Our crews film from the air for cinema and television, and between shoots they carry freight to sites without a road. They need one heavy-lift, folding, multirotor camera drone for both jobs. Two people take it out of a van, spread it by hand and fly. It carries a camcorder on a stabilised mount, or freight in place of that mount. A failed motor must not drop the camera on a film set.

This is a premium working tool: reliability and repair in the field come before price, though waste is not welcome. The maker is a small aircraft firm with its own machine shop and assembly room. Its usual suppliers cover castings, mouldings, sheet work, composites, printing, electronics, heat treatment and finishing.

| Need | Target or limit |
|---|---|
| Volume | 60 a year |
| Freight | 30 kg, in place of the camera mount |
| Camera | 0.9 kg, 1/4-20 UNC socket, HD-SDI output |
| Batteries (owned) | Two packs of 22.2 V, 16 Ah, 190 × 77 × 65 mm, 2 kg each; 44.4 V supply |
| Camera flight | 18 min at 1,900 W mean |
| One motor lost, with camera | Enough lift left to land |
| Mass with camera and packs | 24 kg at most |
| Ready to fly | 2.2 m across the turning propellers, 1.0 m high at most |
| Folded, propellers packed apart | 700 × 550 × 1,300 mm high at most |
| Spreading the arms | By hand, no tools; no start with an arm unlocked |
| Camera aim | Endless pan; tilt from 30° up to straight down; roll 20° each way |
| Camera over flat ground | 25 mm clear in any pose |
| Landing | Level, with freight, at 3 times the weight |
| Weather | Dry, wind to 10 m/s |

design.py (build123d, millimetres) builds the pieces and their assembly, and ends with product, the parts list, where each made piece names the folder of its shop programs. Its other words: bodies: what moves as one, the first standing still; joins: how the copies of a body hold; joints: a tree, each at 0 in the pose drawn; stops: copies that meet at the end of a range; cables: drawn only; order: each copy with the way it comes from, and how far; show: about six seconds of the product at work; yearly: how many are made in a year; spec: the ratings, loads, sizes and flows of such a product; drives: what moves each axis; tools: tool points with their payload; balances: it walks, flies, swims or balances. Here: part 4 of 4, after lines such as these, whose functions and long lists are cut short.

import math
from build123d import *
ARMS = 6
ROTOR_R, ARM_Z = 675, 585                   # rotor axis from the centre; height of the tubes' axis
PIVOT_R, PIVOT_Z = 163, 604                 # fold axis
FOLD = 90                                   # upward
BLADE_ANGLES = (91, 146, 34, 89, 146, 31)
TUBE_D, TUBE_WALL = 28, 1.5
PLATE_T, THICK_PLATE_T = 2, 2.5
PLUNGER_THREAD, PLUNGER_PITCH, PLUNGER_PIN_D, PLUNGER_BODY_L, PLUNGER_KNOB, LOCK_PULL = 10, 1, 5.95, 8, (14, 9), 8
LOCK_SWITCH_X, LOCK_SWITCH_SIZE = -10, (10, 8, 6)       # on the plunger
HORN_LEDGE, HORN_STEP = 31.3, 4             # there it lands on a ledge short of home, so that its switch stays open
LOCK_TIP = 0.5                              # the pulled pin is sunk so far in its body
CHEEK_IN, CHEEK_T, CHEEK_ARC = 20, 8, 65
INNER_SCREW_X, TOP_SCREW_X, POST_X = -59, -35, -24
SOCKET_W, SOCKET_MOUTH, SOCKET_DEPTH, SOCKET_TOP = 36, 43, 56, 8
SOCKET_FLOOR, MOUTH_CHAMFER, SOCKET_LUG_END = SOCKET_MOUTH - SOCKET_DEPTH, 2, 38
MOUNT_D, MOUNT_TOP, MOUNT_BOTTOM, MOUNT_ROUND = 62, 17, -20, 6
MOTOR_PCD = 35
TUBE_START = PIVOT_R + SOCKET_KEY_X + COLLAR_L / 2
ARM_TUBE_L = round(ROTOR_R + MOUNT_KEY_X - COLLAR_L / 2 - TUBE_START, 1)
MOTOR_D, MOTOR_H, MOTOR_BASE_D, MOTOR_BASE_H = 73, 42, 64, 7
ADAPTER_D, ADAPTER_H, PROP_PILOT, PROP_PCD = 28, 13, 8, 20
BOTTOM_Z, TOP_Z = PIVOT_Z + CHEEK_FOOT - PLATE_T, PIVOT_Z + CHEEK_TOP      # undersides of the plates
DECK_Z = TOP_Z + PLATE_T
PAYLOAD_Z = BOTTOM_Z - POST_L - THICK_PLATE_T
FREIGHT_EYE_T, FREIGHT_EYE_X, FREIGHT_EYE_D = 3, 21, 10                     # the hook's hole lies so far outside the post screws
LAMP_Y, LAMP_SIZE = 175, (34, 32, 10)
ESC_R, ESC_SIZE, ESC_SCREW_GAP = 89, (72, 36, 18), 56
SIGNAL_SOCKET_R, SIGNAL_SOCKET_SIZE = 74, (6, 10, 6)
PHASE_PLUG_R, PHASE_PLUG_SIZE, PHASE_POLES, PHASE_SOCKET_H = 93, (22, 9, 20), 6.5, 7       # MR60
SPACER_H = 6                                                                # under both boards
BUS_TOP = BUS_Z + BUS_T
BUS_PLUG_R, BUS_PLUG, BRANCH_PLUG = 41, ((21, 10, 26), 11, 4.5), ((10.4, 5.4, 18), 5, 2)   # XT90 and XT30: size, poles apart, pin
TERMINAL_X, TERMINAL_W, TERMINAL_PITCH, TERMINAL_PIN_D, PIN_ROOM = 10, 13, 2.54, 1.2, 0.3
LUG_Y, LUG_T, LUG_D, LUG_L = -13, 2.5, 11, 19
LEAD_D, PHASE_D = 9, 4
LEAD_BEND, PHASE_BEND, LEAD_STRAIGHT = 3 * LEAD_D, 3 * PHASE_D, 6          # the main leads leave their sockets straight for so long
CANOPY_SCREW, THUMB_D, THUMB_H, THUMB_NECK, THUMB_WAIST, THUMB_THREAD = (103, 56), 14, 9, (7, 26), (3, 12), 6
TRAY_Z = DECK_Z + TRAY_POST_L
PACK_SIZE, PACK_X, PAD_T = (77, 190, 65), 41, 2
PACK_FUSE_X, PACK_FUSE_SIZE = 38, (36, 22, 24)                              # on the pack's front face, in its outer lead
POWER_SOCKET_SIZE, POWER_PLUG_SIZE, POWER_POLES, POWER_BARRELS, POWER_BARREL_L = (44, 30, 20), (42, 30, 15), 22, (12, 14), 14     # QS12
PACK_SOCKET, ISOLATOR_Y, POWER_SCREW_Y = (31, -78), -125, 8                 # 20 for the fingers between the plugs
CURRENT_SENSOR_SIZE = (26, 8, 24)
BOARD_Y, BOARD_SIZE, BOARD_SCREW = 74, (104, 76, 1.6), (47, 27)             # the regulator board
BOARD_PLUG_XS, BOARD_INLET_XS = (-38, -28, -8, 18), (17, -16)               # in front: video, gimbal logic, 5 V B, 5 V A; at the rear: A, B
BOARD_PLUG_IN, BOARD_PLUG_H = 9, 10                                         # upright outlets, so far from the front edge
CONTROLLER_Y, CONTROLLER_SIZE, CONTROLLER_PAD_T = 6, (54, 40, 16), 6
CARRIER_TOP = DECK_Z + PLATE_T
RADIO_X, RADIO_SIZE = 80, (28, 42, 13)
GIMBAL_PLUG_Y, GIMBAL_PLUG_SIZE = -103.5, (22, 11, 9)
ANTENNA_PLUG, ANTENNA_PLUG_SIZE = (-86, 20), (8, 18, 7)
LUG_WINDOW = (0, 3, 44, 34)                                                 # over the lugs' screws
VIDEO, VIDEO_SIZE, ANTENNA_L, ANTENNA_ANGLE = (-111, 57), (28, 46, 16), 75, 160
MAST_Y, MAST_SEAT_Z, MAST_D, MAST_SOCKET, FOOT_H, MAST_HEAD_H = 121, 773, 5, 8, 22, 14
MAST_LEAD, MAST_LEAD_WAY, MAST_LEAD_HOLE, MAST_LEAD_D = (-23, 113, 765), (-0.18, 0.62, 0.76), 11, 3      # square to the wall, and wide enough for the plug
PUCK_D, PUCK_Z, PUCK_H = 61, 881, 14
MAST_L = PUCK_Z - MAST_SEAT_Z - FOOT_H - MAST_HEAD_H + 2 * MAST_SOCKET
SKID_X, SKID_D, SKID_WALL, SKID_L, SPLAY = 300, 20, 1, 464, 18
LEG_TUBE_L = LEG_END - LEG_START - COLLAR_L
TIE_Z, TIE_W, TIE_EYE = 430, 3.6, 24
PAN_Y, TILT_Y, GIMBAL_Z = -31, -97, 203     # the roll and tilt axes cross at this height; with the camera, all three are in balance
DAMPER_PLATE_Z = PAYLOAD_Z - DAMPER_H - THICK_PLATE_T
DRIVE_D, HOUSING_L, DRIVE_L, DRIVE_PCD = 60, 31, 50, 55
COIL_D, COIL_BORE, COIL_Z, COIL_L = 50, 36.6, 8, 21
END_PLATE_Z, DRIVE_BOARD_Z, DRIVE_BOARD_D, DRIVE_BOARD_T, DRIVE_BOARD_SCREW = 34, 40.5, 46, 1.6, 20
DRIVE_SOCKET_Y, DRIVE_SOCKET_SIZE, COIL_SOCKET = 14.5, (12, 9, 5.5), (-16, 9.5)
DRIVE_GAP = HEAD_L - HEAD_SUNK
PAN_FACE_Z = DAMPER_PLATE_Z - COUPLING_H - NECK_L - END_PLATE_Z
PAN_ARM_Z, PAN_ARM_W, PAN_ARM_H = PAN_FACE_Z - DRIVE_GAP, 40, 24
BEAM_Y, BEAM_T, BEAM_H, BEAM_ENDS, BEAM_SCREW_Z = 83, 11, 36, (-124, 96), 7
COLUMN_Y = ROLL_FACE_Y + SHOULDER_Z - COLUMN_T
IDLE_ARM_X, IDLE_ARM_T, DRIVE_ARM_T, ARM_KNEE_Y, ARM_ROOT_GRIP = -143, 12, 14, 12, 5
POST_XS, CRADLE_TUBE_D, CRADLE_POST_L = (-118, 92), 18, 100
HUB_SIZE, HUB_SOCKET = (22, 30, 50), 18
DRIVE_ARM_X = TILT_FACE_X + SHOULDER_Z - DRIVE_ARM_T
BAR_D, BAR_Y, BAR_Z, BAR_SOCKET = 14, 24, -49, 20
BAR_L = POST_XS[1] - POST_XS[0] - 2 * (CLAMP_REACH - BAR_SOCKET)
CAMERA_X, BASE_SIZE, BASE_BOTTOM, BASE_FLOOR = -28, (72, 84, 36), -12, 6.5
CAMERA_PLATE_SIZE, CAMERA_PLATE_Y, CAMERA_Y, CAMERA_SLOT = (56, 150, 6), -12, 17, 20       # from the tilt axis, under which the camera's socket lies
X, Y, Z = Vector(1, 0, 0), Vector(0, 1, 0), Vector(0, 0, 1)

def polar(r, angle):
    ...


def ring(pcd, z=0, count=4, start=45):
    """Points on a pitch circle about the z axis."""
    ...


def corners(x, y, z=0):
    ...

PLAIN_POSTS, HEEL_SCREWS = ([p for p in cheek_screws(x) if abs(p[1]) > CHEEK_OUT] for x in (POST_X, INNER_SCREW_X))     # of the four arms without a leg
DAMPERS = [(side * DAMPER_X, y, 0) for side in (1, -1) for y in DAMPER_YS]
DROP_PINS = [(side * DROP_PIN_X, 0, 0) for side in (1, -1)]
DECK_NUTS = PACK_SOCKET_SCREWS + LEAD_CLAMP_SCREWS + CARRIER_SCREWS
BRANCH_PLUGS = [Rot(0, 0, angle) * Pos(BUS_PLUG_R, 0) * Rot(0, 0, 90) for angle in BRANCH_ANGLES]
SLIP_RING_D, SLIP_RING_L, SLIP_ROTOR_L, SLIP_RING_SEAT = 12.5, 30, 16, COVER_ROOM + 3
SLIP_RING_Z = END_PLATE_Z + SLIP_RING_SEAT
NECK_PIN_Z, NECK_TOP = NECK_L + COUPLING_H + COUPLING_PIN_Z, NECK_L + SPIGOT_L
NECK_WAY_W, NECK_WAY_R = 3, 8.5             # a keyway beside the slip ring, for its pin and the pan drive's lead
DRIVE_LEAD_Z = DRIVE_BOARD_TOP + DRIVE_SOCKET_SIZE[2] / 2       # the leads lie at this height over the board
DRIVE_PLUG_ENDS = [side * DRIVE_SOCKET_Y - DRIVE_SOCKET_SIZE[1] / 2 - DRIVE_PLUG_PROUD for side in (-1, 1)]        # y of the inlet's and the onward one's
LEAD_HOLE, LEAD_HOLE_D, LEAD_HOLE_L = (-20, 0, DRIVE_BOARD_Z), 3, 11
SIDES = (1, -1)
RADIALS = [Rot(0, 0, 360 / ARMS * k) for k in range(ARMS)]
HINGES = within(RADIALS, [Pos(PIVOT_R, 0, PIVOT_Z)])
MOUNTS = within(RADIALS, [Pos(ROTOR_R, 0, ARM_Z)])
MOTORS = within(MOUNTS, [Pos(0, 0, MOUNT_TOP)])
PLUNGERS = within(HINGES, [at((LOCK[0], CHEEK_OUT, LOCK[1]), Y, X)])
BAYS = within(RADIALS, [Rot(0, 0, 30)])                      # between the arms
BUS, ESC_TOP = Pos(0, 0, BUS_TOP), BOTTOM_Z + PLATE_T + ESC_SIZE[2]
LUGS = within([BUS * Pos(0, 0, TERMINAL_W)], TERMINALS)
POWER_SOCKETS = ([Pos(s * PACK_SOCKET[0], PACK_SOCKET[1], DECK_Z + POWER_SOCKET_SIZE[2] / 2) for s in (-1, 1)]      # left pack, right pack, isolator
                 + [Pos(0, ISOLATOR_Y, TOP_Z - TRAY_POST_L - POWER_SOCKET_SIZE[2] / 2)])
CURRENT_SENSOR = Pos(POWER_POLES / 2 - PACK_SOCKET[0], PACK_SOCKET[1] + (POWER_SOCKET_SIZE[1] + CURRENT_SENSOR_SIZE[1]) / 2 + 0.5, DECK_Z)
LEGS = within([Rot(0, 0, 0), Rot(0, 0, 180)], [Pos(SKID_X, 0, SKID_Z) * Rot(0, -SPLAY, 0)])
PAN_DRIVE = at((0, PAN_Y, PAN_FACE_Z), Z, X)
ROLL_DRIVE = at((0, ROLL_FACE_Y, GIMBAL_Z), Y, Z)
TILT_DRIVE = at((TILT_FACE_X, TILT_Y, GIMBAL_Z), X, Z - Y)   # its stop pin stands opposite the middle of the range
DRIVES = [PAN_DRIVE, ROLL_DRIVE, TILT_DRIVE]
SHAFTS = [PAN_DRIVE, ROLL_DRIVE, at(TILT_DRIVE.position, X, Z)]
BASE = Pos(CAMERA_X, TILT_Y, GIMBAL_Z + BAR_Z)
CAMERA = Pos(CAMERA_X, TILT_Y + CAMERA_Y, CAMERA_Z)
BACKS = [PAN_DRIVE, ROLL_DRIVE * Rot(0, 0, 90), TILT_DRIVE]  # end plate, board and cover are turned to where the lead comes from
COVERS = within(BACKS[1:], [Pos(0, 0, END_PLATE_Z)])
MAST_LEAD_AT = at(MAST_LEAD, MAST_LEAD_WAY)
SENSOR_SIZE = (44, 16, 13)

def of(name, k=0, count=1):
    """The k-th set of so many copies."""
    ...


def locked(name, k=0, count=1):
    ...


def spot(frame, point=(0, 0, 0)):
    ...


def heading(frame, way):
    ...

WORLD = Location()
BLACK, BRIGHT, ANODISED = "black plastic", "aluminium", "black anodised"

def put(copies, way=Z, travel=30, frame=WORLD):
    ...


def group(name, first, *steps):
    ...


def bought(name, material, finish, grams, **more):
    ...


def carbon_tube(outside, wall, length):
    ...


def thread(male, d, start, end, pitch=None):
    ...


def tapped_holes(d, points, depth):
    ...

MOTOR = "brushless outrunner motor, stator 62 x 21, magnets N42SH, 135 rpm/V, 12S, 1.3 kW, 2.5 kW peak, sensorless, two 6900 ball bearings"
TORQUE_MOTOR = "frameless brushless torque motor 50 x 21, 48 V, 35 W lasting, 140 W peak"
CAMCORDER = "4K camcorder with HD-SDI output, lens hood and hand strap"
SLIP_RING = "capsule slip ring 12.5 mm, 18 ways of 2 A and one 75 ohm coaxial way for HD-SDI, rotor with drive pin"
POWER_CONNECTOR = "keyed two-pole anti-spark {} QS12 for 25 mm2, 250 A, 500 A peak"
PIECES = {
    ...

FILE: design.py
    "Canopy grommet": bought(f"slit sealing grommet for a {MAST_LEAD_HOLE} mm hole, a 2 mm wall and a {MAST_LEAD_D} mm lead", "rubber EPDM", "black rubber", 0.8),
    "Drive grommet": bought(f"rubber sleeve grommet for a {LEAD_HOLE_D} mm hole", "rubber EPDM", "black rubber", 0.05),
    "Arm tube": carbon_tube(TUBE_D, TUBE_WALL, ARM_TUBE_L),
    "Leg tube": carbon_tube(TUBE_D, TUBE_WALL, LEG_TUBE_L),
    "Skid tube": carbon_tube(SKID_D, SKID_WALL, SKID_L),
    "Cradle post": carbon_tube(CRADLE_TUBE_D, 1, CRADLE_POST_L),
    "Cradle bar": carbon_tube(BAR_D, 1, BAR_L),
    "Mast": bought(f"carbon fibre rod {MAST_D}, cut to {MAST_L}", "carbon fibre", "#38383a plastic", 3),
    "Motor base": bought(MOTOR, "aluminium 6061-T6", ANODISED, 62, threads=tapped_holes(4, ring(MOTOR_PCD), MOTOR_BASE_H)),
    "Motor stator": bought(MOTOR, "electrical steel M270-35A", "steel", 200),
    "Motor winding": bought(MOTOR, "copper", "copper", 98),
    "Motor bearing": bought(MOTOR, "bearing steel 100Cr6", "steel", 9),
    "Motor rotor bell": bought(MOTOR, "aluminium 6061-T6", ANODISED, 72, threads=tapped_holes(3, ring(PROP_PCD, MOTOR_H), -8)),
    "Motor magnet ring": bought(MOTOR, "steel", "nickel", 108),
    "Motor shaft": bought(MOTOR, "stainless steel 420", "stainless steel", 35),
    "CCW propeller": bought("carbon fibre propeller 650 x 280 mm, CCW", "carbon fibre", "#17171a plastic", 80),
    "CW propeller": bought("carbon fibre propeller 650 x 280 mm, CW", "carbon fibre", "#17171a plastic", 80),
    "Speed controller": bought("brushless speed controller 80 A, 12S, finned case, with keyed motor and signal sockets", "aluminium 6061-T6", ANODISED, 90,
                               threads=tapped_holes(3, [(s * ESC_SCREW_GAP / 2, 0, 0) for s in SIDES], 7)),
    "Phase plug": bought("keyed three-pole motor plug MR60, 60 A, 100 A peak", "PA6", BLACK, 7),
    "Bus plug": bought("keyed connector pair XT90 with through-hole board socket, 90 A", "PA6", BLACK, 15),
    "Branch plug": bought("keyed connector pair XT30 with through-hole board socket, 15 A", "PA6", BLACK, 2),
    "Bus terminal": bought("through-hole board terminal with 25 pins and M6 thread, 250 A", "brass C360", "tin", 16, threads=tapped_holes(6, [(0, 0, TERMINAL_W)], -10)),
    "Cable lug": bought("right-angle crimp lug 25 mm2, M6, 250 A", "copper", "tin", 14),
    "Terminal boot": bought("slit insulating boot for a right-angle lug 25 mm2", "silicone", "black rubber", 3),
    "Gimbal plug": bought("latching connector pair, 2 ways of 15 A, 6 signal ways and one 75 ohm coaxial contact", "PA6", BLACK, 7),
    "Antenna plug": bought("latching connector pair, 4 ways, 1 A", "PA6", BLACK, 1),
    "Battery": bought("lithium-polymer battery pack 6S 22.2 V 16 Ah 25C, with balancing and protection board and thermistor", "PVC", "#20305c plastic", 1980),
    "Pack fuse": bought("time-lag fuse 300 A, 58 V, breaks 2 kA, in an insulating shell with bolts for two lugs 25 mm2", "PA6", BLACK, 60),
    "Battery strap": bought("hook-and-loop battery strap 20 mm", "fabric", "black fabric", 6, flexible=True),
    "Power socket": bought(POWER_CONNECTOR.format("panel socket"), "PA6", BLACK, 38),
    "Battery plug": bought(POWER_CONNECTOR.format("plug"), "PA6", BLACK, 30),
    "Isolator plug": bought(POWER_CONNECTOR.format("bridging plug"), "PA6", BLACK, 40),
    "Current sensor": bought("hall current sensor 400 A, 5 V", "PA6", "blue plastic", 18),
    "Flight controller": bought("flight controller with IMU and barometer, two supply inlets with voltage sense, 5 V 3 W", "aluminium 6061-T6", "grey paint", 75),
    "Receiver": bought("radio control receiver 2.4 GHz with wire antenna, 5 V 0.5 W", "ABS", BLACK, 15),
    "Telemetry radio": bought("telemetry radio 920 MHz with wire antenna, 5 V 1 W", "ABS", BLACK, 20),
    "Video transmitter": bought("HD-SDI video transmitter with rod antenna, 12 V 6 W", "aluminium 6061-T6", BLACK, 55),
    "Status lamp": bought("status LED module 5 V 1 W", "PC", "#2a2a2e plastic", 13),
    "Satellite antenna": bought("GNSS antenna with compass, 5 V 0.3 W", "ASA", "white plastic", 45),
    "Slip ring": bought(SLIP_RING, "PC", BLACK, 9),
    "Slip ring rotor": bought(SLIP_RING, "PC", BLACK, 5),
    "Drive stator": bought(TORQUE_MOTOR, "electrical steel M270-35A", "copper", 115),
    "Drive rotor": bought(TORQUE_MOTOR, "steel", "nickel", 70),
    "Encoder ring": bought("magnetic encoder ring 17 x 24, 14 bit", "steel", "blackened steel", 2),
    "Drive board": bought("gimbal motor driver board with magnetic encoder, 24 to 80 V, 100 V peak, 5 A", "FR4", "green plastic", 9),
    "Drive plug": bought("keyed plug 10 x 4.2, 2 ways of 8 A, 4 signal ways and one 75 ohm coaxial contact", "PA6", "white plastic", 0.6),
    "Camera inertial sensor": bought("gimbal IMU module 5 V 0.2 W", "ABS", BLACK, 12),
    "Camera": bought(CAMCORDER, "PC", "#1d1d20 plastic", 870, threads=[thread(False, 6.35, (0, -CAMERA_Y, 0), (0, -CAMERA_Y, 7), 1.27)]),
    "Camera lens": bought(CAMCORDER, "glass", "#18302c plastic", 30),
}


def stator_parts(k):
    return of("Motor base", k) + of("Motor stator", k) + of("Motor winding", k) + of("Motor bearing", k, 2)


def rotor_parts(k):
    return of("Motor rotor bell", k) + of("Motor magnet ring", k) + of("Motor shaft", k)


def propeller(k):
    return of("CW propeller" if k % 2 else "CCW propeller", k // 2)


def drive_plugs(k):
    return [f"Drive plug-{n}" for n in (2 * k, 2 * k + 1) if n]


def drive_case(k):
    """What stays with the housing of drive k."""
    ends = of("Drive cover", k - 1) + of("Cover grommet", k - 1) + of("Drive stop pin", k - 1) + locked("Drive key screw", k - 1) if k else []
    return (of("Drive housing", k) + of("Drive bearing outer ring", k, 2) + of("Drive stator", k) + of("Drive end plate", k) + of("Drive grommet", k) + of("Drive board", k)
            + locked("Drive board screw", k, 2) + drive_plugs(k) + locked("Cover screw", k, 4) + ends)


def drive_output(k):
    return (of("Drive shaft", k) + of("Drive wave washer", k) + of("Drive bearing inner ring", k, 2) + of("Drive rotor", k) + of("Drive spacer", k) + of("Drive circlip", k)
            + of("Encoder ring", k) + locked("Shaft screw", k, 4) + of("Gimbal grommet", k))


BUS_STANDOFFS, BUS_PARTS = of("Board standoff", 0, 7)[4:], of("Bus plug", 0, ARMS) + of("Branch plug", 0, 3) + of("Bus terminal", 0, 2)
BODIES = {"frame": ["Bottom plate-1"]}
JOINTS, JOINS, STOPS, MOTOR_DRIVES = [], [], [], []
for k, hinge in enumerate(HINGES):
    n, socket, tube, bushes = k + 1, f"Root socket-{k + 1}", f"Arm tube-{k + 1}", of("Hinge bush", k, 2)
    BODIES[f"arm {n}"] = ([socket, tube] + bushes + of("Lock bush", k) + locked("Glue port screw", k) + locked("Socket screw", k) + locked("Socket key screw", k)
                          + of("Root insert", k) + of("Tube insert", k) + of("Motor mount", k) + locked("Mount key screw", k)
                          + of("Socket grommet", k) + of("Mount grommet", k) + locked("Mount screw", k, 2) + locked("Motor screw", k, 4) + stator_parts(k))
    BODIES[f"rotor {n}"] = rotor_parts(k) + of("Propeller adapter", k) + propeller(k) + of("Propeller plate", k) + locked("Propeller screw", k, 4)
    BODIES[f"lock pin {n}"] = of("Lock pin", k)
    # The plunger is pulled to free an arm at either end. Let go, it rides on the horn and catches by itself: spread, home in the bush; folded, on the ledge behind the horn's top
    JOINTS += [{"name": f"lock {n}", "type": "slide", "on": "frame", "moves": f"lock pin {n}", "at": spot(PLUNGERS[k]), "axis": heading(hinge, Y), "range": [0, LOCK_PULL]},
               {"name": f"fold {n}", "type": "hinge", "on": "frame", "moves": f"arm {n}", "at": spot(hinge), "axis": heading(hinge, -Y), "range": [0, FOLD],
                "after": {f"lock {n}": LOCK_PULL}, "holds_by": [f"Lock pin-{n}", f"Lock bush-{n}"]},
               {"name": f"rotor {n}", "type": "hinge", "on": f"arm {n}", "moves": f"rotor {n}", "at": spot(MOTORS[k]), "axis": [0, 0, -1 if k % 2 else 1]}]
    STOPS += [{"joint": f"fold {n}", "at": 0, "between": [socket, f"Arm rest-{n}"]}, {"joint": f"fold {n}", "at": FOLD, "between": [socket, locked("Stop screw", k, 2)[0]]}]
    JOINS += [[bush, socket, "press"] for bush in bushes + of("Lock bush", k)]
    JOINS += [[tube, socket, "glue"], [tube, f"Motor mount-{n}", "clamp"], *[[insert, tube, "glue"] for insert in of("Root insert", k) + of("Tube insert", k)],
              [f"Socket grommet-{n}", socket, "press"], [f"Mount grommet-{n}", f"Motor mount-{n}", "press"], [f"Phase plug-{n}", f"Speed controller-{n}", "press"]]
    # At top speed a rotor lifts 118 N with 3.7 N m, six of them 1.5 times the weight with 30 kg in place of the gimbal; that hovers at 3,850 rpm and 2.4 N m
    MOTOR_DRIVES += [{"joint": f"rotor {n}", "by": [f"Motor stator-{n}", f"Motor magnet ring-{n}"], "rated": 2.8, "peak": 4.5, "speed": 4750 * 6}]

BODIES["pan"] = drive_output(0) + ["Slip ring rotor-1", "Pan arm-1", "Pan column-1"] + locked("Column screw", 0, 4) + locked("Ring screw", 0) + drive_case(1)
BODIES["roll"] = drive_output(1) + ["Roll beam-1", "Roll idle arm-1", "Roll drive arm-1", "Idle bearing outer ring-1"] + of("Beam pin", 0, 4) + locked("Beam screw", 0, 4) + locked("Ring screw", 1) + drive_case(2)
BODIES["cradle"] = (drive_output(2) + locked("Shaft screw", 3, 4) + locked("Axle screw") + locked("Camera plate screw", 0, 2) + of("Clamp lever", 0, 4)
                    + [copy for name in ("Tilt hub", "Cradle post", "Post foot", "Post clamp", "Cradle bar") for copy in of(name, 0, 2)]
                    + [f"{name}-1" for name in ("Idle bearing inner ring", "Tilt axle", "Axle cap", "Camera base", "Camera inertial sensor", "Camera plate", "Camera", "Camera lens", "Camera screw")])
# The ranges are the controller's. The stop pins meet the beam at 27 either way, and the tilt hub at -176 and 86.
JOINTS += [{"name": "pan", "type": "hinge", "on": "frame", "moves": "pan", "at": spot(PAN_DRIVE), "axis": [0, 0, 1]},
           {"name": "roll", "type": "hinge", "on": "pan", "moves": "roll", "at": spot(ROLL_DRIVE), "axis": [0, 1, 0], "range": [-25, 25]},
           {"name": "tilt", "type": "hinge", "on": "roll", "moves": "cradle", "at": spot(TILT_DRIVE), "axis": [-1, 0, 0], "range": [-135, 45]}]

for k, (joint, speed, link) in enumerate((("pan", 200, "Pan arm-1"), ("roll", 100, "Roll beam-1"), ("tilt", 100, "Tilt hub-2"))):
    n, shaft = k + 1, f"Drive shaft-{k + 1}"
    MOTOR_DRIVES += [{"joint": joint, "by": [f"Drive stator-{n}", f"Drive rotor-{n}"], "rated": 1, "peak": 2, "speed": speed}]
    JOINS += [[outer, seat, "press"] for outer, seat in zip(of("Drive bearing outer ring", k, 2), (f"Drive housing-{n}", f"Drive end plate-{n}"))]
    # The front inner ring slides on the shaft under its wave washer; the rear one is bonded against the circlip's spacer
    JOINS += [[plug, f"Drive board-{n}", "press"] for plug in drive_plugs(k)] + [[f"Gimbal grommet-{n}", link, "press"], [f"Drive grommet-{n}", f"Drive end plate-{n}", "press"]]
    JOINS += [[f"Drive stator-{n}", f"Drive housing-{n}", "glue"], [f"Drive rotor-{n}", shaft, "glue"], [f"Encoder ring-{n}", shaft, "glue"],
              [f"Drive bearing inner ring-{2 * n}", shaft, "glue"], [f"Drive circlip-{n}", shaft, "snap"]]
for k in range(2):
    n = k + 1
    JOINS += [[f"Leg tube-{n}", f"Leg socket-{n}", "glue"], *[[tube, half, "glue"] for tube in (f"Leg tube-{n}", f"Skid tube-{n}") for half in of("Tee half", k, 2)],
              [f"Tube insert-{ARMS + n}", f"Leg tube-{n}", "glue"], [f"Aerial tie-{n}", f"Leg socket-{n}", "tie"],
              *[[pin, seat, "press"] for i, inner in enumerate(of("Leg socket", k) + of("Leg bridge", k)) for pin in of("Leg pin", 2 * k + i, 2) for seat in [inner] + of("Leg gusset", k, 2)],
              *[[end, f"Skid tube-{n}", "press"] for end in of("Skid cap", k, 2) + of("Front skid sleeve", k) + of("Rear skid sleeve", k)],
              [f"Drive stop pin-{n}", f"Drive housing-{n + 1}", "press"], [f"Cover grommet-{n}", f"Drive cover-{n}", "glue"], [f"Cradle post-{n}", f"Tilt hub-{n}", "glue"], [f"Post foot-{n}", f"Cradle post-{n}", "glue"],
              [f"Cradle post-{n}", f"Post clamp-{n}", "clamp"], *[[bar, f"Post clamp-{n}", "glue"] for bar in of("Cradle bar", 0, 2)],
              # The straps close with hook and loop
              [f"Battery pad-{n}", "Battery tray-1", "glue"], [f"Pack fuse-{n}", f"Battery-{n}", "glue"], *[[strap, f"Battery-{n}", "tie"] for strap in of("Battery strap", k, 2)],
              *[[strap, "Battery tray-1", "tie"] for strap in of("Battery strap", k, 2)], [f"Terminal boot-{n}", f"Cable lug-{n}", "press"]]
JOINS += [[nut, "Payload plate-1", "press"] for nut in of("Payload plate nut", 0, len(DAMPERS + DROP_PINS))]
TOP_PLATE_NUTS = of("Board standoff", 0, 4) + of("Canopy nut", 0, 4) + of("Deck nut", 0, len(DECK_NUTS))
JOINS += [[nut, "Top plate-1", "press"] for nut in TOP_PLATE_NUTS]
JOINS += [[post, "Bottom plate-1", "press"] for post in BUS_STANDOFFS] + [[f"Canopy insert-{n}", f"Canopy lug-{n}", "press"] for n in range(1, 5)]
JOINS += [[plug, socket, "press"] for plug, socket in zip(of("Battery plug", 0, 2) + ["Isolator plug-1"], of("Power socket", 0, 3))]
JOINS += [[lug, "Canopy-1", "glue"] for lug in of("Canopy lug", 0, 4)] + [["Canopy grommet-1", "Canopy-1", "press"]]
JOINS += [[f"{a}-1", f"{b}-1", "glue"] for a, b in (   # bonded; the electronics are stuck on with foam tape
    ("Controller pad", "Controller carrier"), ("Flight controller", "Controller pad"), ("Receiver", "Top plate"), ("Telemetry radio", "Top plate"), ("Current sensor", "Top plate"),
    ("Video transmitter", "Payload plate"), ("Status lamp", "Payload plate"), ("Gimbal plug", "Payload plate"), ("Antenna plug", "Battery tray"),
    ("Top panel", "Canopy"), ("Mast foot", "Canopy"), ("Mast", "Mast foot"), ("Mast head", "Mast"),
    ("Satellite antenna", "Mast head"), ("Slip ring", "Pan neck"), ("Camera inertial sensor", "Camera base"))]
JOINS += [*[[copy, "Power board-1", "solder"] for copy in BUS_PARTS], ["Mast pin-1", "Mast foot-1", "press"], *[[pin, "Roll beam-1", "press"] for pin in of("Beam pin", 0, 4)],
          ["Drive housing-2", "Pan column-1", "clamp"], ["Drive housing-3", "Roll drive arm-1", "clamp"], ["Cradle bar-1", "Camera base-1", "clamp"],
          ["Idle bearing outer ring-1", "Roll idle arm-1", "press"]]


def posts(k):
    """The numbers of the posts under arm k: two, or four over a leg."""
    first, count = (2 * (k - 1 - k // 3), 2) if k % 3 else (len(PLAIN_POSTS) + 4 * (k // 3), 4)
    return range(first + 1, first + count + 1)


def arm_steps(k):
    """An arm is built with its cheeks, and set down by their studs in the bottom plate."""
    hinge, n, bushes, inserts, washers = HINGES[k], k + 1, of("Hinge bush", k, 2), of("Root insert", k) + of("Tube insert", k), of("Friction washer", k, 2)
    heel = locked("Bottom plate screw", k - 1 - k // 3, 2) if k % 3 else []
    return [group(f"tube {n}", of("Arm tube", k), put(inserts[:1], -X, 70, hinge), put(inserts[1:], X, 40, hinge)),
            group(f"pod {n}", of("Motor mount", k), put(of("Mount grommet", k), -X, 40, hinge), put(stator_parts(k) + rotor_parts(k)), put(locked("Motor screw", k, 4), -Z, 50)),
            group(f"right cheek {n}", of("Right hinge cheek", k), put(of("Arm rest", k), Y, 20, hinge)),
            group(f"arm {n}", of("Root socket", k), put(bushes[:1] + of("Lock bush", k), Y, 14, hinge), put(bushes[1:], -Y, 14, hinge),
                  put(of("Socket grommet", k), X, 62, hinge), put([f"@tube {n}"], X, 60, hinge), put(locked("Socket key screw", k), -Z, 12), put(locked("Socket screw", k), Y, 30, hinge),
                  put(locked("Glue port screw", k), Z, 10), put([f"@pod {n}"], X, 40, hinge), put(locked("Mount key screw", k), -Z, 14), put(locked("Mount screw", k, 2), Z, 30),
                  put(washers[:1], Y, 10, hinge), put(washers[1:], -Y, 10, hinge), put(of("Left hinge cheek", k), Y, 15, hinge), put([f"@right cheek {n}"], -Y, 15, hinge),
                  put(of("Pivot disc springs", k), -Y, 10, hinge), put(of("Pivot pin", k), -Y, 70, hinge), put(of("Pivot washer", k), Y, 12, hinge), put(of("Pivot lock nut", k), Y, 12, hinge),
                  *[put(locked("Stop screw", 2 * k + i), s * Y, 15, hinge) for i, s in enumerate(SIDES)],
                  put(locked("Lock plunger", k) + of("Lock pin", k), Y, 20, hinge), put([f"Post stud, thread lock-{i}" for i in posts(k)], -Z, 12)),
            put([f"@arm {n}"], Z, 40), put([f"Payload post-{i}" for i in posts(k)] + heel, -Z, 15)]


def rest_steps(k):
    """Only on the closed hub, with the plunger home, is the rest set and locked."""
    return [put(of("Rest washer", k), -Y, 10, HINGES[k]), put(of("Rest lock nut", k), -Y, 10, HINGES[k])]


def leg_steps(k):
    leg, n, gussets, halves = LEGS[k], k + 1, of("Leg gusset", k, 2), of("Tee half", k, 2)
    flanks = [step for i, s in enumerate(SIDES) for step in (put([gussets[i]], s * Y, 10, leg), put(of("Leg washer", 2 * k + i), s * Y, 10, leg), put(locked("Leg bolt", 2 * k + i), s * Y, 15, leg))]
    return [group(f"skid {n}", of("Skid tube", k), put(of("Front skid sleeve", k), -Y, 80), put(of("Rear skid sleeve", k), Y, 80),
                  *[put(of("Skid cap", 2 * k + i), s * Y, 20, leg) for i, s in enumerate(SIDES)]),
            group(f"leg {n}", of("Leg socket", k), *flanks, put(of("Leg pin", 2 * k, 2), Y, 45), put(of("Leg tube", k), -Z, 65, leg), put(locked("Glue port screw", ARMS + k), X, 10, leg),
                  put(of("Tube insert", ARMS + k), -Z, 35, leg), put(halves[:1], X, 20, leg), put([f"@skid {n}"], -X, 30, leg), put(halves[1:], -X, 20, leg),
                  *[put(locked("Tee screw", 2 * k + i, 2), s * X, 30, leg) for i, s in enumerate(SIDES)]),
            put([f"@leg {n}"], -Z, 20), *[put(locked("Gusset screw", 2 * k + i), s * Y, 15, leg) for i, s in enumerate(SIDES)], put(of("Leg pin", 2 * k + 1, 2), -Y, 45)]


def drive_steps(k):
    """The drive is left open; its circlip holds the end plate until the cover's screws do."""
    drive, rings = DRIVES[k], list(zip(of("Drive bearing outer ring", k, 2), of("Drive bearing inner ring", k, 2)))
    pin = [put(of("Drive stop pin", k - 1), -Z, 10, drive)] if k else []
    return [group(f"shaft {k + 1}", of("Drive shaft", k), put(of("Drive wave washer", k), Z, 45, drive)),
            group(f"drive {k + 1}", of("Drive housing", k), put(list(rings[0]), -Z, 10, drive), *pin, put([f"@shaft {k + 1}"], -Z, 45, drive),
                  put(of("Drive stator", k) + of("Drive rotor", k), Z, 35, drive), put(of("Drive end plate", k), Z, 15, drive), put(list(rings[1]), Z, 12, drive),
                  put(of("Drive spacer", k), Z, 8, drive), put(of("Drive circlip", k), Z, 8, drive), put(of("Encoder ring", k), Z, 8, drive),
                  put(of("Drive grommet", k), Z, 12, drive), put(of("Drive board", k), Z, 8, drive), put(locked("Drive board screw", k, 2), Z, 10, drive))]


def closing_steps(k):
    """On the finished gimbal the plugged leads are drawn through the shaft and plugged in; then come the slit grommet and the cover."""
    drive = DRIVES[k]
    return [*[put([plug], -Y, 8, BACKS[k]) for plug in drive_plugs(k)], put(of("Gimbal grommet", k), -Z, 10, drive), put([f"@cover {k}" if k else "@neck"], Z, 20, drive),
            put(locked("Cover screw", k, 4), Z, 30, drive)]


ORDER = [
    {"put": ["Bottom plate-1"]}, put(BUS_STANDOFFS, -Z, 12), group("bus", ["Power board-1"], put(BUS_PARTS, Z, 10)),
    put(["@bus"]), put(["Bus cover-1"], Z, 40), put(of("Bus screw, nylon patch", 0, 3), Z, 20),
    put(of("Speed controller", 0, ARMS)), put(locked("Speed controller screw", 0, 2 * ARMS), -Z, 12),
    *[step for k in range(ARMS) for step in arm_steps(k)], put(of("Phase plug", 0, ARMS), Z, 12),
    # The main harness is made on the bench: the sensor is threaded on before its lug is crimped, and lugs and isolator are dropped through the lined window.
    # The lugs come down with the deck on their leads, and are screwed and booted through the window over them
    group("top deck", ["Top plate-1"], put(TOP_PLATE_NUTS, -Z, 12), put(["Lead guide-1"], Z, 10),
          put(of("Tray post", 0, 4)), put(locked("Tray screw", 0, 4), -Z, 12), put(of("Tray post", 2, 2), -Z), put(locked("Tray screw", 4, 2), Z, 12),
          put(of("Power socket", 2), -Z), put(of("Power socket screw, nylon patch", 2, 2), -Z), put(of("Power socket", 0, 2) + ["Current sensor-1"]), put(of("Power socket screw, nylon patch", 0, 4)),
          put(of("Cable lug", 0, 2), -Z, 10), put(["Lead clamp-1"], Z, 15), put(of("Lead clamp screw, nylon patch", 0, 2), Z, 25)),
    put(["@top deck"], Z, 60), put(locked("Top plate screw", 0, 4 * ARMS), Z, 12),
    put(of("Lug screw, nylon patch", 0, 2), Z, 65), {"put": of("Terminal boot", 0, 2), "path": [[0, 0, 24], [0, LUG_WINDOW[1] - LUG_Y / 2, 0], [0, 0, 50]]},
    *[step for k in range(ARMS) for step in rest_steps(k)],
    group("payload deck", ["Payload plate-1"], put(of("Payload plate nut", 0, len(DAMPERS + DROP_PINS)), Z, 5), put(["Status lamp-1", "Gimbal plug-1"])),
    put(["@payload deck"], -Z), put(of("Freight eye", 0, 4), -Z, 10), put(locked("Post screw", 0, 8), -Z, 20), put(of("Leg bridge", 0, 2), -Z), put(locked("Bridge screw", 0, 8), -Z),
    *leg_steps(0), *leg_steps(1), {"put": of("Aerial tie", 0, 2), "in_place": "tied"},
    put(["Controller carrier-1"], Z, 10), put(locked("Carrier screw", 0, 4), Z, 12),
    put(["Controller pad-1", "Receiver-1", "Telemetry radio-1", "Regulator board-1"], Z, 40), put(locked("Board screw", 0, 4), Z, 12), put(["Flight controller-1"], Z, 40),
    put(["Video transmitter-1"], -Z, 20), put(["Battery tray-1"]), put(locked("Tray screw", 1, 4), Z, 12), put(of("Battery pad", 0, 2) + ["Antenna plug-1"]),
    group("neck", ["Pan neck-1"], put(["Slip ring-1", "Slip ring rotor-1"], Z, 55)),
    *[group(f"cover {k + 1}", of("Drive cover", k), put(of("Cover grommet", k), -Y, 8, cover)) for k, cover in enumerate(COVERS)],
    *[step for k in range(3) for step in drive_steps(k)],
    group("idle side", ["Roll idle arm-1"], put(["Idle bearing outer ring-1", "Idle bearing inner ring-1"], -X, 10), put(["Tilt axle-1"], X, 20), put(["Axle cap-1"], -X, 10),
          put(locked("Axle screw"), -X, 15), put(["Tilt hub-1"], X, 10), put(locked("Shaft screw", 3, 4), X), put(["Cradle post-1"], -Z)),
    group("drive side", ["Roll drive arm-1"], put(["@drive 3"], X, 45), put(locked("Drive key screw", 1), Y, 12, TILT_DRIVE), put(locked("Ring screw", 1), Y, 20),
          put(["Tilt hub-2"], -X, 10), put(locked("Shaft screw", 2, 4), -X), put(["Cradle post-2"], -Z)),
    group("carriage", ["Camera base-1"], put(["Camera plate-1"]), put(locked("Camera plate screw", 0, 2), -Z, 45), put(["Cradle bar-1"], X, 200), put(["Cradle bar-2"], X, 200),
          put(["Post clamp-1"], -X), put(["Post clamp-2"], X), put(["Clamp lever-3", "Clamp lever-4", "Camera inertial sensor-1"], -Z, 20)),
    group("beam", ["Roll beam-1"], put(of("Beam pin", 0, 2), -X, 10), put(of("Beam pin", 1, 2), X, 10)),
    group("gimbal", ["Pan arm-1"], put(["@drive 1"], Z, 10), put(locked("Shaft screw", 0, 4), -Z), put(["Pan column-1"], Y, 10), put(locked("Column screw", 0, 4), Y),
          put(["@drive 2"], Y, 45), put(locked("Drive key screw", 0) + locked("Ring screw", 0), X, 20), put(["@beam"], -Y, 10), put(locked("Shaft screw", 1, 4), -Y, 15),
          put(["@idle side"], -X, 10), put(locked("Beam screw", 0, 2), -X), put(["@drive side"], X, 10), put(locked("Beam screw", 1, 2), X),
          put(["@carriage"], -Z, 110), put(["Clamp lever-1", "Clamp lever-2"], -Y, 18), put(of("Post foot", 0, 2), -Z, 15), *[step for k in range(3) for step in closing_steps(k)]),
    group("hanger", ["Damper plate-1"], put(["Gimbal coupling-1"], -Z, 10), put(locked("Coupling screw", 0, 4), Z, 15)),
    put(of("Damper", 0, 8), -Z, 10), put(["@hanger"], -Z, 15), put(of("Damper knob", 0, 8), -Z, 12), put(of("Drop pin", 0, 2), -Z, 35), put(locked("Drop pin screw", 0, 2), -Z, 40),
    put(["@gimbal"], -Z, 25), put(["Spigot screw, nylon patch-1"], X, 20), put(["Clamp lever-5"], -X, 18),
    put(["Camera-1", "Camera lens-1"], -Y, 200), put(["Camera screw-1"], -Z, 45),
    *[group(f"pack {k + 1}", of("Battery", k), put(of("Pack fuse", k), -Y, 10)) for k in range(2)], *[put([f"@pack {k + 1}"], Z, 20) for k in range(2)], {"put": of("Battery strap", 0, 4), "in_place": "threaded"}, put(of("Battery plug", 0, 2), -Y, 20),
    *[group(f"lug {k + 1}", of("Canopy lug", k), put(of("Canopy insert", k), Z, 12)) for k in range(4)],
    *[group(f"thumb screw {k + 1}", of("Canopy thumb screw", k), put(of("Canopy wave washer", k), Z, 22)) for k in range(4)],
    group("mast foot", ["Mast foot-1"], put(["Mast pin-1"], -Z, 8)),
    group("canopy", ["Canopy-1"], *[put([f"@lug {k + 1}"], -Z, 55) for k in range(4)], put(["Top panel-1"], Z, 10),
          put(["@mast foot"], Z, 10), put(["Mast washer-1"], -Z, 170), put(["Mast screw, nylon patch-1"], -Z, 170),
          put(["Mast-1"], Z, 15), put(["Mast head-1"], Z, 15), put(["Satellite antenna-1"], Z, 10), put(["Canopy grommet-1"], Z, 10, MAST_LEAD_AT)),
    put(["@canopy"], Z, 140), *[{"put": [f"@thumb screw {k + 1}"], "path": [[0, 0, -19], [x, 0, 0]]} for k, (x, _, _) in enumerate(corners(*CANOPY_SCREW))],
    put(of("Propeller adapter", 0, ARMS)), put([copy for k in range(ARMS) for copy in propeller(k)], Z, 15), put(of("Propeller plate", 0, ARMS), Z, 10), put(locked("Propeller screw", 0, 4 * ARMS), Z, 35),
    put(["Isolator plug-1"], -Y, 70),       # only now is anything live
]


def cable(d, finish, *stations):
    """Stations are (body, frame, point, direction), or (point, direction) on the frame."""
    stations = [s if len(s) == 4 else ("frame", WORLD, *s) for s in stations]
    return {"d": d, "finish": f"{finish} rubber", "through": [[body, spot(frame, point), heading(frame, way)] for body, frame, point, way in stations]}


PLUG_TOP, BRANCH_TOP, PHASE_TOP = BUS_TOP + BUS_PLUG[0][2], BUS_TOP + BRANCH_PLUG[0][2], ESC_TOP + PHASE_PLUG_SIZE[2]
CONTROLLER_Z, PLUG_Z, RADIO_Z = CARRIER_TOP + CONTROLLER_PAD_T + CONTROLLER_SIZE[2] / 2, DECK_Z + SPACER_H + BOARD_SIZE[2] + 3, DECK_Z + RADIO_SIZE[2] / 2
GIMBAL_PLUG_Z, ANTENNA_PLUG_Z, CONTROLLER_X = PAYLOAD_Z + THICK_PLATE_T + 5, TRAY_Z + PLATE_T + 4, CONTROLLER_SIZE[0] / 2
OUTLET_Y, OUTLET_Z = BOARD_Y - BOARD_SIZE[1] / 2 + BOARD_PLUG_IN, DECK_Z + SPACER_H + BOARD_SIZE[2] + BOARD_PLUG_H
VIDEO_PLUG, LOGIC_PLUG, *CONTROLLER_PLUGS = [((x, OUTLET_Y, OUTLET_Z), Z) for x in BOARD_PLUG_XS]
POLES, THIN_BEND = ((1, "red"), (-1, "black")), 9


def from_controller(side, y, x=42, up=0):
    """Out of the flight controller's side and down through the window there."""
    return ((side * CONTROLLER_X, y, CONTROLLER_Z + up), side * X), ((side * x, y, TOP_Z + 1), -Z)


def arm_cables(k):
    """Supply, signal and three phases of one rotor, and its lock's switch; the phases lie in a slack loop behind the fold."""
    bay, radial, mount, arm = BAYS[k], RADIALS[k], MOUNTS[k], f"arm {k + 1}"
    phases = [cable(PHASE_D, "black", ("frame", bay, (PHASE_PLUG_R - n * PHASE_POLES, 0, PHASE_TOP), Z), ("frame", radial, (72 - 1.3 * t, 33 - 0.7 * t, 613), (-0.4, -1, 0)),
                    ("frame", radial, (69 - 1.1 * t, 19, 611), (0, -1, -0.3)), ("frame", radial, (88, -t, 598), (1, 0, -0.35)),
                    (arm, radial, (PIVOT_R + SOCKET_FLOOR - 12, -t, ARM_Z), X), (arm, radial, (TUBE_START + 20, -t, ARM_Z), X),
                    (arm, mount, (-20, -t, 0), X), (arm, mount, (32, -t, -3), X), (arm, mount, (44.5, -t, 9.5), Z), (arm, mount, (32, -t, MOUNT_TOP + 5), -X),
                    (arm, mount, (MOTOR_BASE_D / 2 - 9, -t, MOUNT_TOP + 5), -X)) for n in (-1, 0, 1) for t in [4.2 * n]]
    over = [((0, PLUG_TOP), Z), ((PHASE_BEND, PLUG_TOP + PHASE_BEND), X), ((2 * PHASE_BEND, PLUG_TOP), -Z), ((2 * PHASE_BEND, ESC_TOP), -Z)]
    supply = [cable(PHASE_D, colour, *[("frame", bay, (BUS_PLUG_R + r, s * BUS_PLUG[1] / 2, z), way) for (r, z), way in over]) for s, colour in POLES]
    inward = [("frame", bay, (18, 0, 622), X)] if k == 4 else [("frame", bay, (34, -22, 621), (1, 1.5, 0))] if k == 1 else []
    signal = cable(2, "white", *from_controller((1, 1, -1, -1, -1, 1)[k], (13, 21, 13, 3, -2, 3)[k]), *inward, ("frame", bay, (SIGNAL_SOCKET_R - 12, 0, 622), X),
                   ("frame", bay, (SIGNAL_SOCKET_R, 0, 610), -Z), ("frame", bay, (SIGNAL_SOCKET_R, 0, ESC_TOP + SIGNAL_SOCKET_SIZE[2]), -Z))
    switch = cable(1.5, "grey", ("frame", PLUNGERS[k], (LOCK_SWITCH_X - LOCK_SWITCH_SIZE[0] / 2, 0, PLUNGER_BODY_L - LOCK_SWITCH_SIZE[2] / 2), -X), ("frame", radial, (107, 34, ESC_TOP), (-0.4, 0.1, 1)),
                   ("frame", bay, (96, -14, ESC_TOP + 5), -X), ("frame", bay, (SIGNAL_SOCKET_R + 8, -13, ESC_TOP + 3), -X), ("frame", bay, (SIGNAL_SOCKET_R, -SIGNAL_SOCKET_SIZE[1] / 2, ESC_TOP + 3), Y))
    return phases + supply + [signal, switch]


def pack_cables(k):
    """One pack's two leads side by side to its plug; from the socket and through the clamp, the inner pole to the power board and the outer one to the isolator."""
    s, socket, face = 2 * k - 1, POWER_SOCKETS[k], POWER_SOCKET_SIZE[1] / 2
    outer, inner, nose, colours = s * POWER_POLES / 2, -s * POWER_POLES / 2, -face - POWER_PLUG_SIZE[1], ("red", "black")[::s]
    on = lambda x, y, z, way: ("frame", socket, (x, y, z), way)
    leads = [cable(LEAD_D, colour, on(x - lean, -PACK_SIZE[1] / 2 - PACK_SOCKET[1] - fuse, 2 * LEAD_BEND, -Y), on(x - lean, nose, 2 * LEAD_BEND, -Y),
                   on(x - lean / 2, nose - LEAD_BEND, LEAD_BEND, (lean, 0, -1.6 * LEAD_BEND)), on(x, nose, 0, Y)) for x, lean, fuse, colour in zip((outer, inner), (16 * s, 6 * s), (PACK_FUSE_SIZE[1], 0), colours)]
    bend = face + LEAD_STRAIGHT
    dy, dz = polar(LEAD_BEND, 62)
    clamped = lambda x: (on(x, face, 0, Y), on(x, bend, 0, Y), on(x, bend + dy, dz - LEAD_BEND, (0, dz, -dy)))
    return leads + [cable(LEAD_D, colours[1], *clamped(inner), ("frame", LUGS[k], (0, LUG_Y, LUG_L), -Z)),
                    cable(LEAD_D, colours[0], *clamped(outer), on(outer - 3 * s, bend + LEAD_BEND + 0.5, -LEAD_BEND, (-0.16 * s, 0, -1)), on(outer - 14 * s, bend, -2 * LEAD_BEND, (-0.36 * s, -1, 0)),
                          ("frame", POWER_SOCKETS[2], (s * POWER_POLES / 2, face, 0), -Y))]


def branch(k, s):
    """Up from one pole of a small outlet of the power board."""
    return "frame", BRANCH_PLUGS[k], (s * BRANCH_PLUG[1] / 2, 0, BRANCH_TOP), Z


def regulator_feed(k, s, colour, *way):
    """Under the top plate and round its rear edge to an inlet of the regulator board."""
    x = BOARD_INLET_XS[k] - s * BRANCH_PLUG[1] / 2
    return cable(2, colour, branch(k, s), *way, ((x, 90, 627), Y), ((x, 130, 627), Y), ((x, 141, 638), Z), ((x, 130, PLUG_Z), -Y), ((x, BOARD_Y + BOARD_SIZE[1] / 2 - 8, PLUG_Z), -Y))


def aerial(s, *hanging):
    """A radio's thin antenna lead, down to a leg's root and through the tie there; its end hangs in the open."""
    return cable(1.5, "grey", ((s * (RADIO_X - RADIO_SIZE[0] / 2), 0, RADIO_Z), -s * X), ((s * 56, 0, TOP_Z), -Z), ((s * 56, -2, 596), -Z), ((s * 64, -3, BOTTOM_Z), -Z),
                 ((s * 55, -26, PAYLOAD_Z + 2), -Z), ((s * 76, -28, DAMPER_PLATE_Z + 7), (s, 0, -0.5)), ((s * 122, -26, 458), (s * 0.7, 0.3, -1)),
                 ("frame", LEGS[s < 0], (-TIE_EYE, 0, TIE_Z + TIE_W), -Z), ("frame", LEGS[s < 0], (-TIE_EYE, 0, TIE_Z), -Z), *hanging)


def to_gimbal(d, colour, s, off, *start):
    """A lead from the hub, through the bottom plate's window on side s, to the gimbal's plug."""
    x, y = s * (32 + off), -56 + off / 2
    return cable(d, colour, *start, ((x, y, 570), -Z), ((x, y, BOTTOM_Z - 2), -Z), ((s * (36 + off), -88, 530), (0, -1, -0.4)), ((s * GIMBAL_PLUG_SIZE[0] / 2, GIMBAL_PLUG_Y - off, GIMBAL_PLUG_Z), -s * X))


def into_shaft(body, back, off):
    """From a driver board's onward socket down its hollow shaft."""
    mouth = DRIVE_PLUG_ENDS[1]
    return (body, back, (off, mouth, DRIVE_LEAD_Z), -Y), (body, back, (off, 0, DRIVE_LEAD_Z - mouth), -Z)


def into_cover(body, back, off):
    """Through a drive's cover to its board's inlet socket."""
    return (body, back, (off, -DRIVE_D / 2 - 1, DRIVE_LEAD_Z), Y), (body, back, (off, DRIVE_PLUG_ENDS[0], DRIVE_LEAD_Z), Y)


def gimbal_cables(d, colour, off):
    """From the slip ring to the roll drive, and on to the tilt drive. The lead and the camera's coaxial cable run side by side."""
    under, arm_end = -DRIVE_GAP - PAN_ARM_H, COLUMN_Y - PAN_Y
    return [cable(d, colour, ("pan", PAN_DRIVE, (off, 0, SLIP_RING_Z - SLIP_ROTOR_L), -Z), ("pan", PAN_DRIVE, (off, 0, under), -Z), ("pan", PAN_DRIVE, (off, 14, under - 12), Y),
                  ("pan", PAN_DRIVE, (off + 8, arm_end - 75, under - 9), (0.3, 1, -0.1)), ("pan", ROLL_DRIVE, (84, 25 + off, -6), (-0.6, 0, 1)), ("pan", ROLL_DRIVE, (62, 18 + off, 30), (-1, -0.7, 1)),
                  *into_cover("pan", BACKS[1], off)),
            cable(d, colour, *into_shaft("pan", BACKS[1], off), ("roll", ROLL_DRIVE, (off, 0, -DRIVE_GAP - BEAM_T), -Z), ("roll", WORLD, (14, BEAM_Y - 12, GIMBAL_Z + off), X),
                  ("roll", WORLD, (74, BEAM_Y - 9, GIMBAL_Z + off), (1, -0.2, 0)), ("roll", WORLD, (DRIVE_ARM_X - 9, ARM_KNEE_Y + 4, GIMBAL_Z + 12 + off), (0.2, -1, 0.3)),
                  ("roll", WORLD, (DRIVE_ARM_X + 3, TILT_Y + 75, GIMBAL_Z + 25 + off), (0.5, -1, 0.2)), ("roll", WORLD, (DRIVE_ARM_X + 26, TILT_Y + 46, GIMBAL_Z + 33 + off), (1, -1, 0)),
                  *into_cover("roll", BACKS[2], off))]


# Rails. 44.4 V, 155 A in loaded hover, 175 A lasting, 375 A briefly: each pack has a 300 A time-lag fuse at its face, and two leads side by side to its 250 A plug, and the isolator plug joins the packs in
#   series; 25 mm2 through the current sensor to the power board. There each 80 A speed controller has its own 80 A fuse, XT90 plug and 4 mm2, so that one that
#   shorts stops one rotor only; it feeds its motor's three phases (64 A at peak torque) through a keyed plug. The main leads stay 300 from the compass, where
#   they leave 5 uT across at 155 A; the flight controller takes that out by the current sensor's reading.
# 44.4 V (50.4 charged), three branches of 0.75 mm2, each behind an 8 A time-lag fuse on the power board that breaks 1.5 kA: two to the regulator board's inlets A and B;
#   one, clamped at 87 V by an SMDJ54A, through the gimbal's plug and six ways a pole of the slip ring (12 A) to the pan, roll and tilt driver boards (80 V, 100 V peak),
#   each of which drives its stator (3.2 A from the rail at peak torque) and reads its encoder ring.
# 5 V A and 5 V B, 1.5 A each, with the pack voltage divided down on a third core: regulator board to the flight controller, which feeds and reads receiver, telemetry
#   radio, satellite antenna, current sensor and status lamp, and sends one signal lead to each speed controller.
# Locks: each plunger's switch joins its arm's signal lead at the speed controller's plug. The flight controller arms only with all six pins home, and warns if one opens.
#   A pin gets home in the spread arm's bush only.
# 12 V, 3 A, in two outlets fused at 2 A: to the video transmitter, and through two ways of the slip ring to the driver boards' logic. The last four ways carry the
#   control bus from the flight controller and its ground; the tilt board serves the inertial sensor.
# Video: HD-SDI on 75 ohm coaxial cable from the camera, through the hollow shafts, the slip ring's coaxial way and the gimbal's plug, to the video transmitter.
# Stop: the guarded switch on the remote disarms the speed controllers; the isolator plug, pulled from outside under the nose, cuts everything.
CABLES = [
    *[lead for k in range(ARMS) for lead in arm_cables(k)], *pack_cables(0), *pack_cables(1),
    *[regulator_feed(0, s, colour, ((21 - 2.3 * s, 52 + s, 624), (0, 1, 0.4))) for s, colour in POLES],
    *[regulator_feed(1, s, colour, ((-33 - 2 * s, 14 - 2 * s, 616), (0.6, 1, 0.6))) for s, colour in POLES],
    *[cable(3, "red", plug, ((x, OUTLET_Y + THIN_BEND, OUTLET_Z + THIN_BEND), Y), ((x - THIN_BEND, OUTLET_Y + 2 * THIN_BEND, OUTLET_Z + THIN_BEND - 1), (-1, 0, -0.1)),
            ((x - 2 * THIN_BEND, OUTLET_Y + THIN_BEND, OUTLET_Z + 6), (0, -1, -0.15)), ((inlet, CONTROLLER_Y + CONTROLLER_SIZE[1] / 2, CONTROLLER_Z + 4), -Y))
      for plug, x, inlet in zip(CONTROLLER_PLUGS, BOARD_PLUG_XS[2:], (-16, 2))],       # a slack loop, so that either end can be pulled
    *[cable(2, "white", ((s * CONTROLLER_X, 8, RADIO_Z + 3), s * X), ((s * (RADIO_X - RADIO_SIZE[0] / 2), 8, RADIO_Z + 3), s * X)) for s in SIDES],
    cable(2, "white", ((-6, CONTROLLER_Y - CONTROLLER_SIZE[1] / 2, CONTROLLER_Z + 4), -Y), ("frame", CURRENT_SENSOR, (8, CURRENT_SENSOR_SIZE[1] / 2, 20), -Y)),
    cable(MAST_LEAD_D, "black", ((0, MAST_Y - 37, PUCK_Z + 2), -Z), ((-2, MAST_Y - 6, 845), (0, 0.3, -1)), ((-5, MAST_Y - 3, 815), -Z), ((-21, MAST_Y + 1, 785), (-0.5, 0, -1)),
          ("frame", MAST_LEAD_AT, (0, 0, 4), -Z), ("frame", MAST_LEAD_AT, (0, 0, -5), -Z), ((-28, 85, 747), (-0.5, -1, -0.1)), ((-62, 20, 745), (-0.3, -1, 0)), ((-88, -28, 728), (-0.3, 0, -1)), ((-88, -6, 708), Y), ((-88, 42, 700), Y), ((-88, 54, 688), -Z),
          ((ANTENNA_PLUG[0], 42, ANTENNA_PLUG_Z), -Y), ((ANTENNA_PLUG[0], ANTENNA_PLUG[1] + ANTENNA_PLUG_SIZE[1] / 2, ANTENNA_PLUG_Z), -Y)),       # slack to lift the canopy and reach the plug
    cable(3, "black", ((ANTENNA_PLUG[0], ANTENNA_PLUG[1] - ANTENNA_PLUG_SIZE[1] / 2, ANTENNA_PLUG_Z), -Y), ((-96, -2, ANTENNA_PLUG_Z), -X), ((-107, -2, 666), -Z), ((-96, 0, CONTROLLER_Z + 4), X),
          ((-CONTROLLER_X, 8, CONTROLLER_Z + 4), X)),
    cable(2, "white", *from_controller(1, 17, 50, 4), ((36, 50, 631), (-0.4, 1, 0)), ((10, 100, 632), (-0.2, 1, 0)), ((10, 141, 590), (0, 0.2, -1)), ((10, 143, 545), -Z),
          ((10, LAMP_Y - LAMP_SIZE[1] / 2, PAYLOAD_Z + 8), Y)),
    cable(3, "black", VIDEO_PLUG, ((-44, 38, OUTLET_Z + THIN_BEND), (-0.65, -0.76, 0)), ((-53, 26, 652), (-0.1, -0.2, -1)), ((-52, 22, TOP_Z + 1), -Z), ((-42, 36, 624), (0.8, 1, -0.3)), ((-27, 50, 600), -Z), ((-31, 54, BOTTOM_Z), -Z), ((-46, 42, PAYLOAD_Z + 5), -Z),
          ((-62, 40, PAYLOAD_Z - 9), -X), ((VIDEO[0] + VIDEO_SIZE[0] / 2, 40, PAYLOAD_Z - 9), -X)),
    aerial(-1, ((-168, 66, 285), (-0.1, 0.3, -1))), aerial(1, ((134, -6, 384), (-0.8, -0.2, -1))),       # telemetry, receiver
    # gimbal: to its plug, down to the slip ring, and on from each driver board through the next hollow shaft
    to_gimbal(3, "black", -1, 2, LOGIC_PLUG, ((-32, 36.5, OUTLET_Z + THIN_BEND), (-0.4, -0.9, 0)), ((-37, 22, 651), (-0.1, -0.35, -1)), ((-38, 17, TOP_Z + 1), (0, -0.3, -1)),
              ((-46, -2, 618), (0, -1, -0.3)), ((-50, -36, 616), (0.1, -1, -0.3)), ((-43, -53, 594), (0.3, -0.2, -1))),
    *[to_gimbal(2, colour, 1, 2.5 * s - 0.5, branch(2, s), ("frame", BRANCH_PLUGS[2], (s * BRANCH_PLUG[1] / 2 - 1, -6.5, BRANCH_TOP + 6.5), (-0.15, -1, 0)),
                ("frame", BRANCH_PLUGS[2], (s * BRANCH_PLUG[1] / 2 - 2, -15, BRANCH_TOP - 1), (0, -0.5, -1))) for s, colour in POLES],
    to_gimbal(2, "white", 1, -0.5, *from_controller(1, -2, 37), ((39, -11, 617), (0.4, -0.6, -0.7)), ((48, -32, 614), (0, -1, -0.1)), ((43, -49, 594), (-0.4, -0.5, -1))),
    cable(1.5, "grey", ((-GIMBAL_PLUG_SIZE[0] / 2, GIMBAL_PLUG_Y + 3, GIMBAL_PLUG_Z), -X), ((-28, -80, GIMBAL_PLUG_Z), Y), ((-40, 14, GIMBAL_PLUG_Z), Y), ((-44, 36, PAYLOAD_Z - 4), (-0.5, 0.6, -1)),
          ((-62, 44, PAYLOAD_Z - 13), -X), ((VIDEO[0] + VIDEO_SIZE[0] / 2, 44, PAYLOAD_Z - 13), -X)),
    *[cable(d, colour, ((x, GIMBAL_PLUG_Y + GIMBAL_PLUG_SIZE[1] / 2, GIMBAL_PLUG_Z), Y), ((x, PAN_Y - 26, GIMBAL_PLUG_Z), Y), ((x, PAN_Y, DAMPER_PLATE_Z + 3), -Z),
            ((x, PAN_Y, PAN_FACE_Z + SLIP_RING_Z + SLIP_RING_L), -Z)) for d, colour, x in ((4, "black", 0), (1.5, "grey", 3))],
    cable(1.5, "red", *[("frame", PAN_DRIVE, point, way) for point, way in (
        ((-3, 2, SLIP_RING_Z + SLIP_RING_L), Z), ((-4, 1.5, END_PLATE_Z + NECK_TOP + 2), Z), ((-2, -3, END_PLATE_Z + NECK_TOP + 7), (0.4, -0.9, 0)), ((0, 1 - NECK_WAY_R, END_PLATE_Z + NECK_TOP + 2), -Z),
        ((0, 1 - NECK_WAY_R, SLIP_RING_Z), -Z), ((4.5, -3.5, DRIVE_LEAD_Z + 0.5), (0.45, 0.85, -0.25)), ((4, DRIVE_PLUG_ENDS[1], DRIVE_LEAD_Z), Y))]),

    *[cable(2, "red", (body, back, (*LEAD_HOLE[:2], COIL_Z + COIL_L), Z), (body, back, LEAD_HOLE, Z), (body, back, (COIL_SOCKET[0] - 1.5, COIL_SOCKET[1] - 3, DRIVE_BOARD_Z + 6), (0.4, 1, 0)))
      for body, back in zip(("frame", "pan", "roll"), BACKS)],
    *gimbal_cables(3, "black", -0.9), *gimbal_cables(1.5, "grey", 1.5),
    cable(2, "black", *into_shaft("roll", BACKS[2], -0.9), ("cradle", SHAFTS[2], (-0.9, 0, -DRIVE_GAP - HUB_SIZE[0]), -Z), ("cradle", BASE, (92, 0, 28), (-0.5, 0, -1)),
          ("cradle", BASE, (60, -2, -16), (-1, -0.3, -0.5)), ("cradle", BASE, (SENSOR_SIZE[0] / 2, -BAR_Y + 1, BASE_BOTTOM - 7), -X)),
    cable(1.5, "grey", *into_shaft("roll", BACKS[2], 1.5), ("cradle", SHAFTS[2], (1.5, 0, -DRIVE_GAP - HUB_SIZE[0]), -Z), ("cradle", CAMERA, (82, -2, 18), (-1, 0.8, 0)),
          ("cradle", CAMERA, (68, 24, 32), (-0.3, 1, 1)), ("cradle", CAMERA, (42, 40, 48), -X)),
]

SPIN = [f"rotor {k + 1}" for k in range(ARMS)]
LOCK_FOLDED = SOCKET_W / 2 - HORN_STEP - (CHEEK_IN + LOCK_TIP - LOCK_PULL)       # the pin on its ledge
PARKED = {name: 3600 + (1 - 2 * (k % 2)) * (60 * k - BLADE_ANGLES[k]) % 180 for k, name in enumerate(SPIN)}

product = {
    "name": "Heavy-lift folding hexacopter camera drone",
    "yearly": 60,
    "pieces": PIECES,
    "bodies": BODIES,
    "joins": JOINS,
    "joints": JOINTS,
    "stops": STOPS,
    "drives": MOTOR_DRIVES,
    "tools": [{"on": "Payload plate-1", "at": [0, 0, PAYLOAD_Z], "payload_kg": 30}],
    "balances": True,       # it flies
    "cables": CABLES,
    "order": ORDER,
    "show": [{"move": {**{name: 1080 for name in SPIN}, "pan": 40, "tilt": -70}, "seconds": 1.5, "steady": True},
             {"move": {**{name: 2160 for name in SPIN}, "pan": -40, "tilt": 25, "roll": 20}, "seconds": 1.5, "steady": True},
             {"move": {**PARKED, "pan": 0, "tilt": 0, "roll": 0}, "seconds": 1.5},
             {"move": {f"lock {k + 1}": LOCK_PULL for k in range(ARMS)}, "seconds": 0.5},
             {"move": {f"fold {k + 1}": FOLD for k in range(ARMS)}, "seconds": 1.5},
             {"move": {f"lock {k + 1}": LOCK_FOLDED for k in range(ARMS)}, "seconds": 0.5}],
    "spec": {"grams": 18500, "volts": 44.4, "watts": 1900, "run_hours": 0.3, "use": "outdoor", "rpm": 3850,
             "loads": [{"on": "Motor mount-1", "newtons": 118, "way": [0, 0, 1], "at": [ROTOR_R, 0, ARM_Z + MOUNT_TOP]},
                       {"on": "Freight eye-1", "newtons": 74, "way": [0, 0, -1], "at": [*polar(PIVOT_R + POST_X + FREIGHT_EYE_X, 60), PAYLOAD_Z - FREIGHT_EYE_T]}]},
}
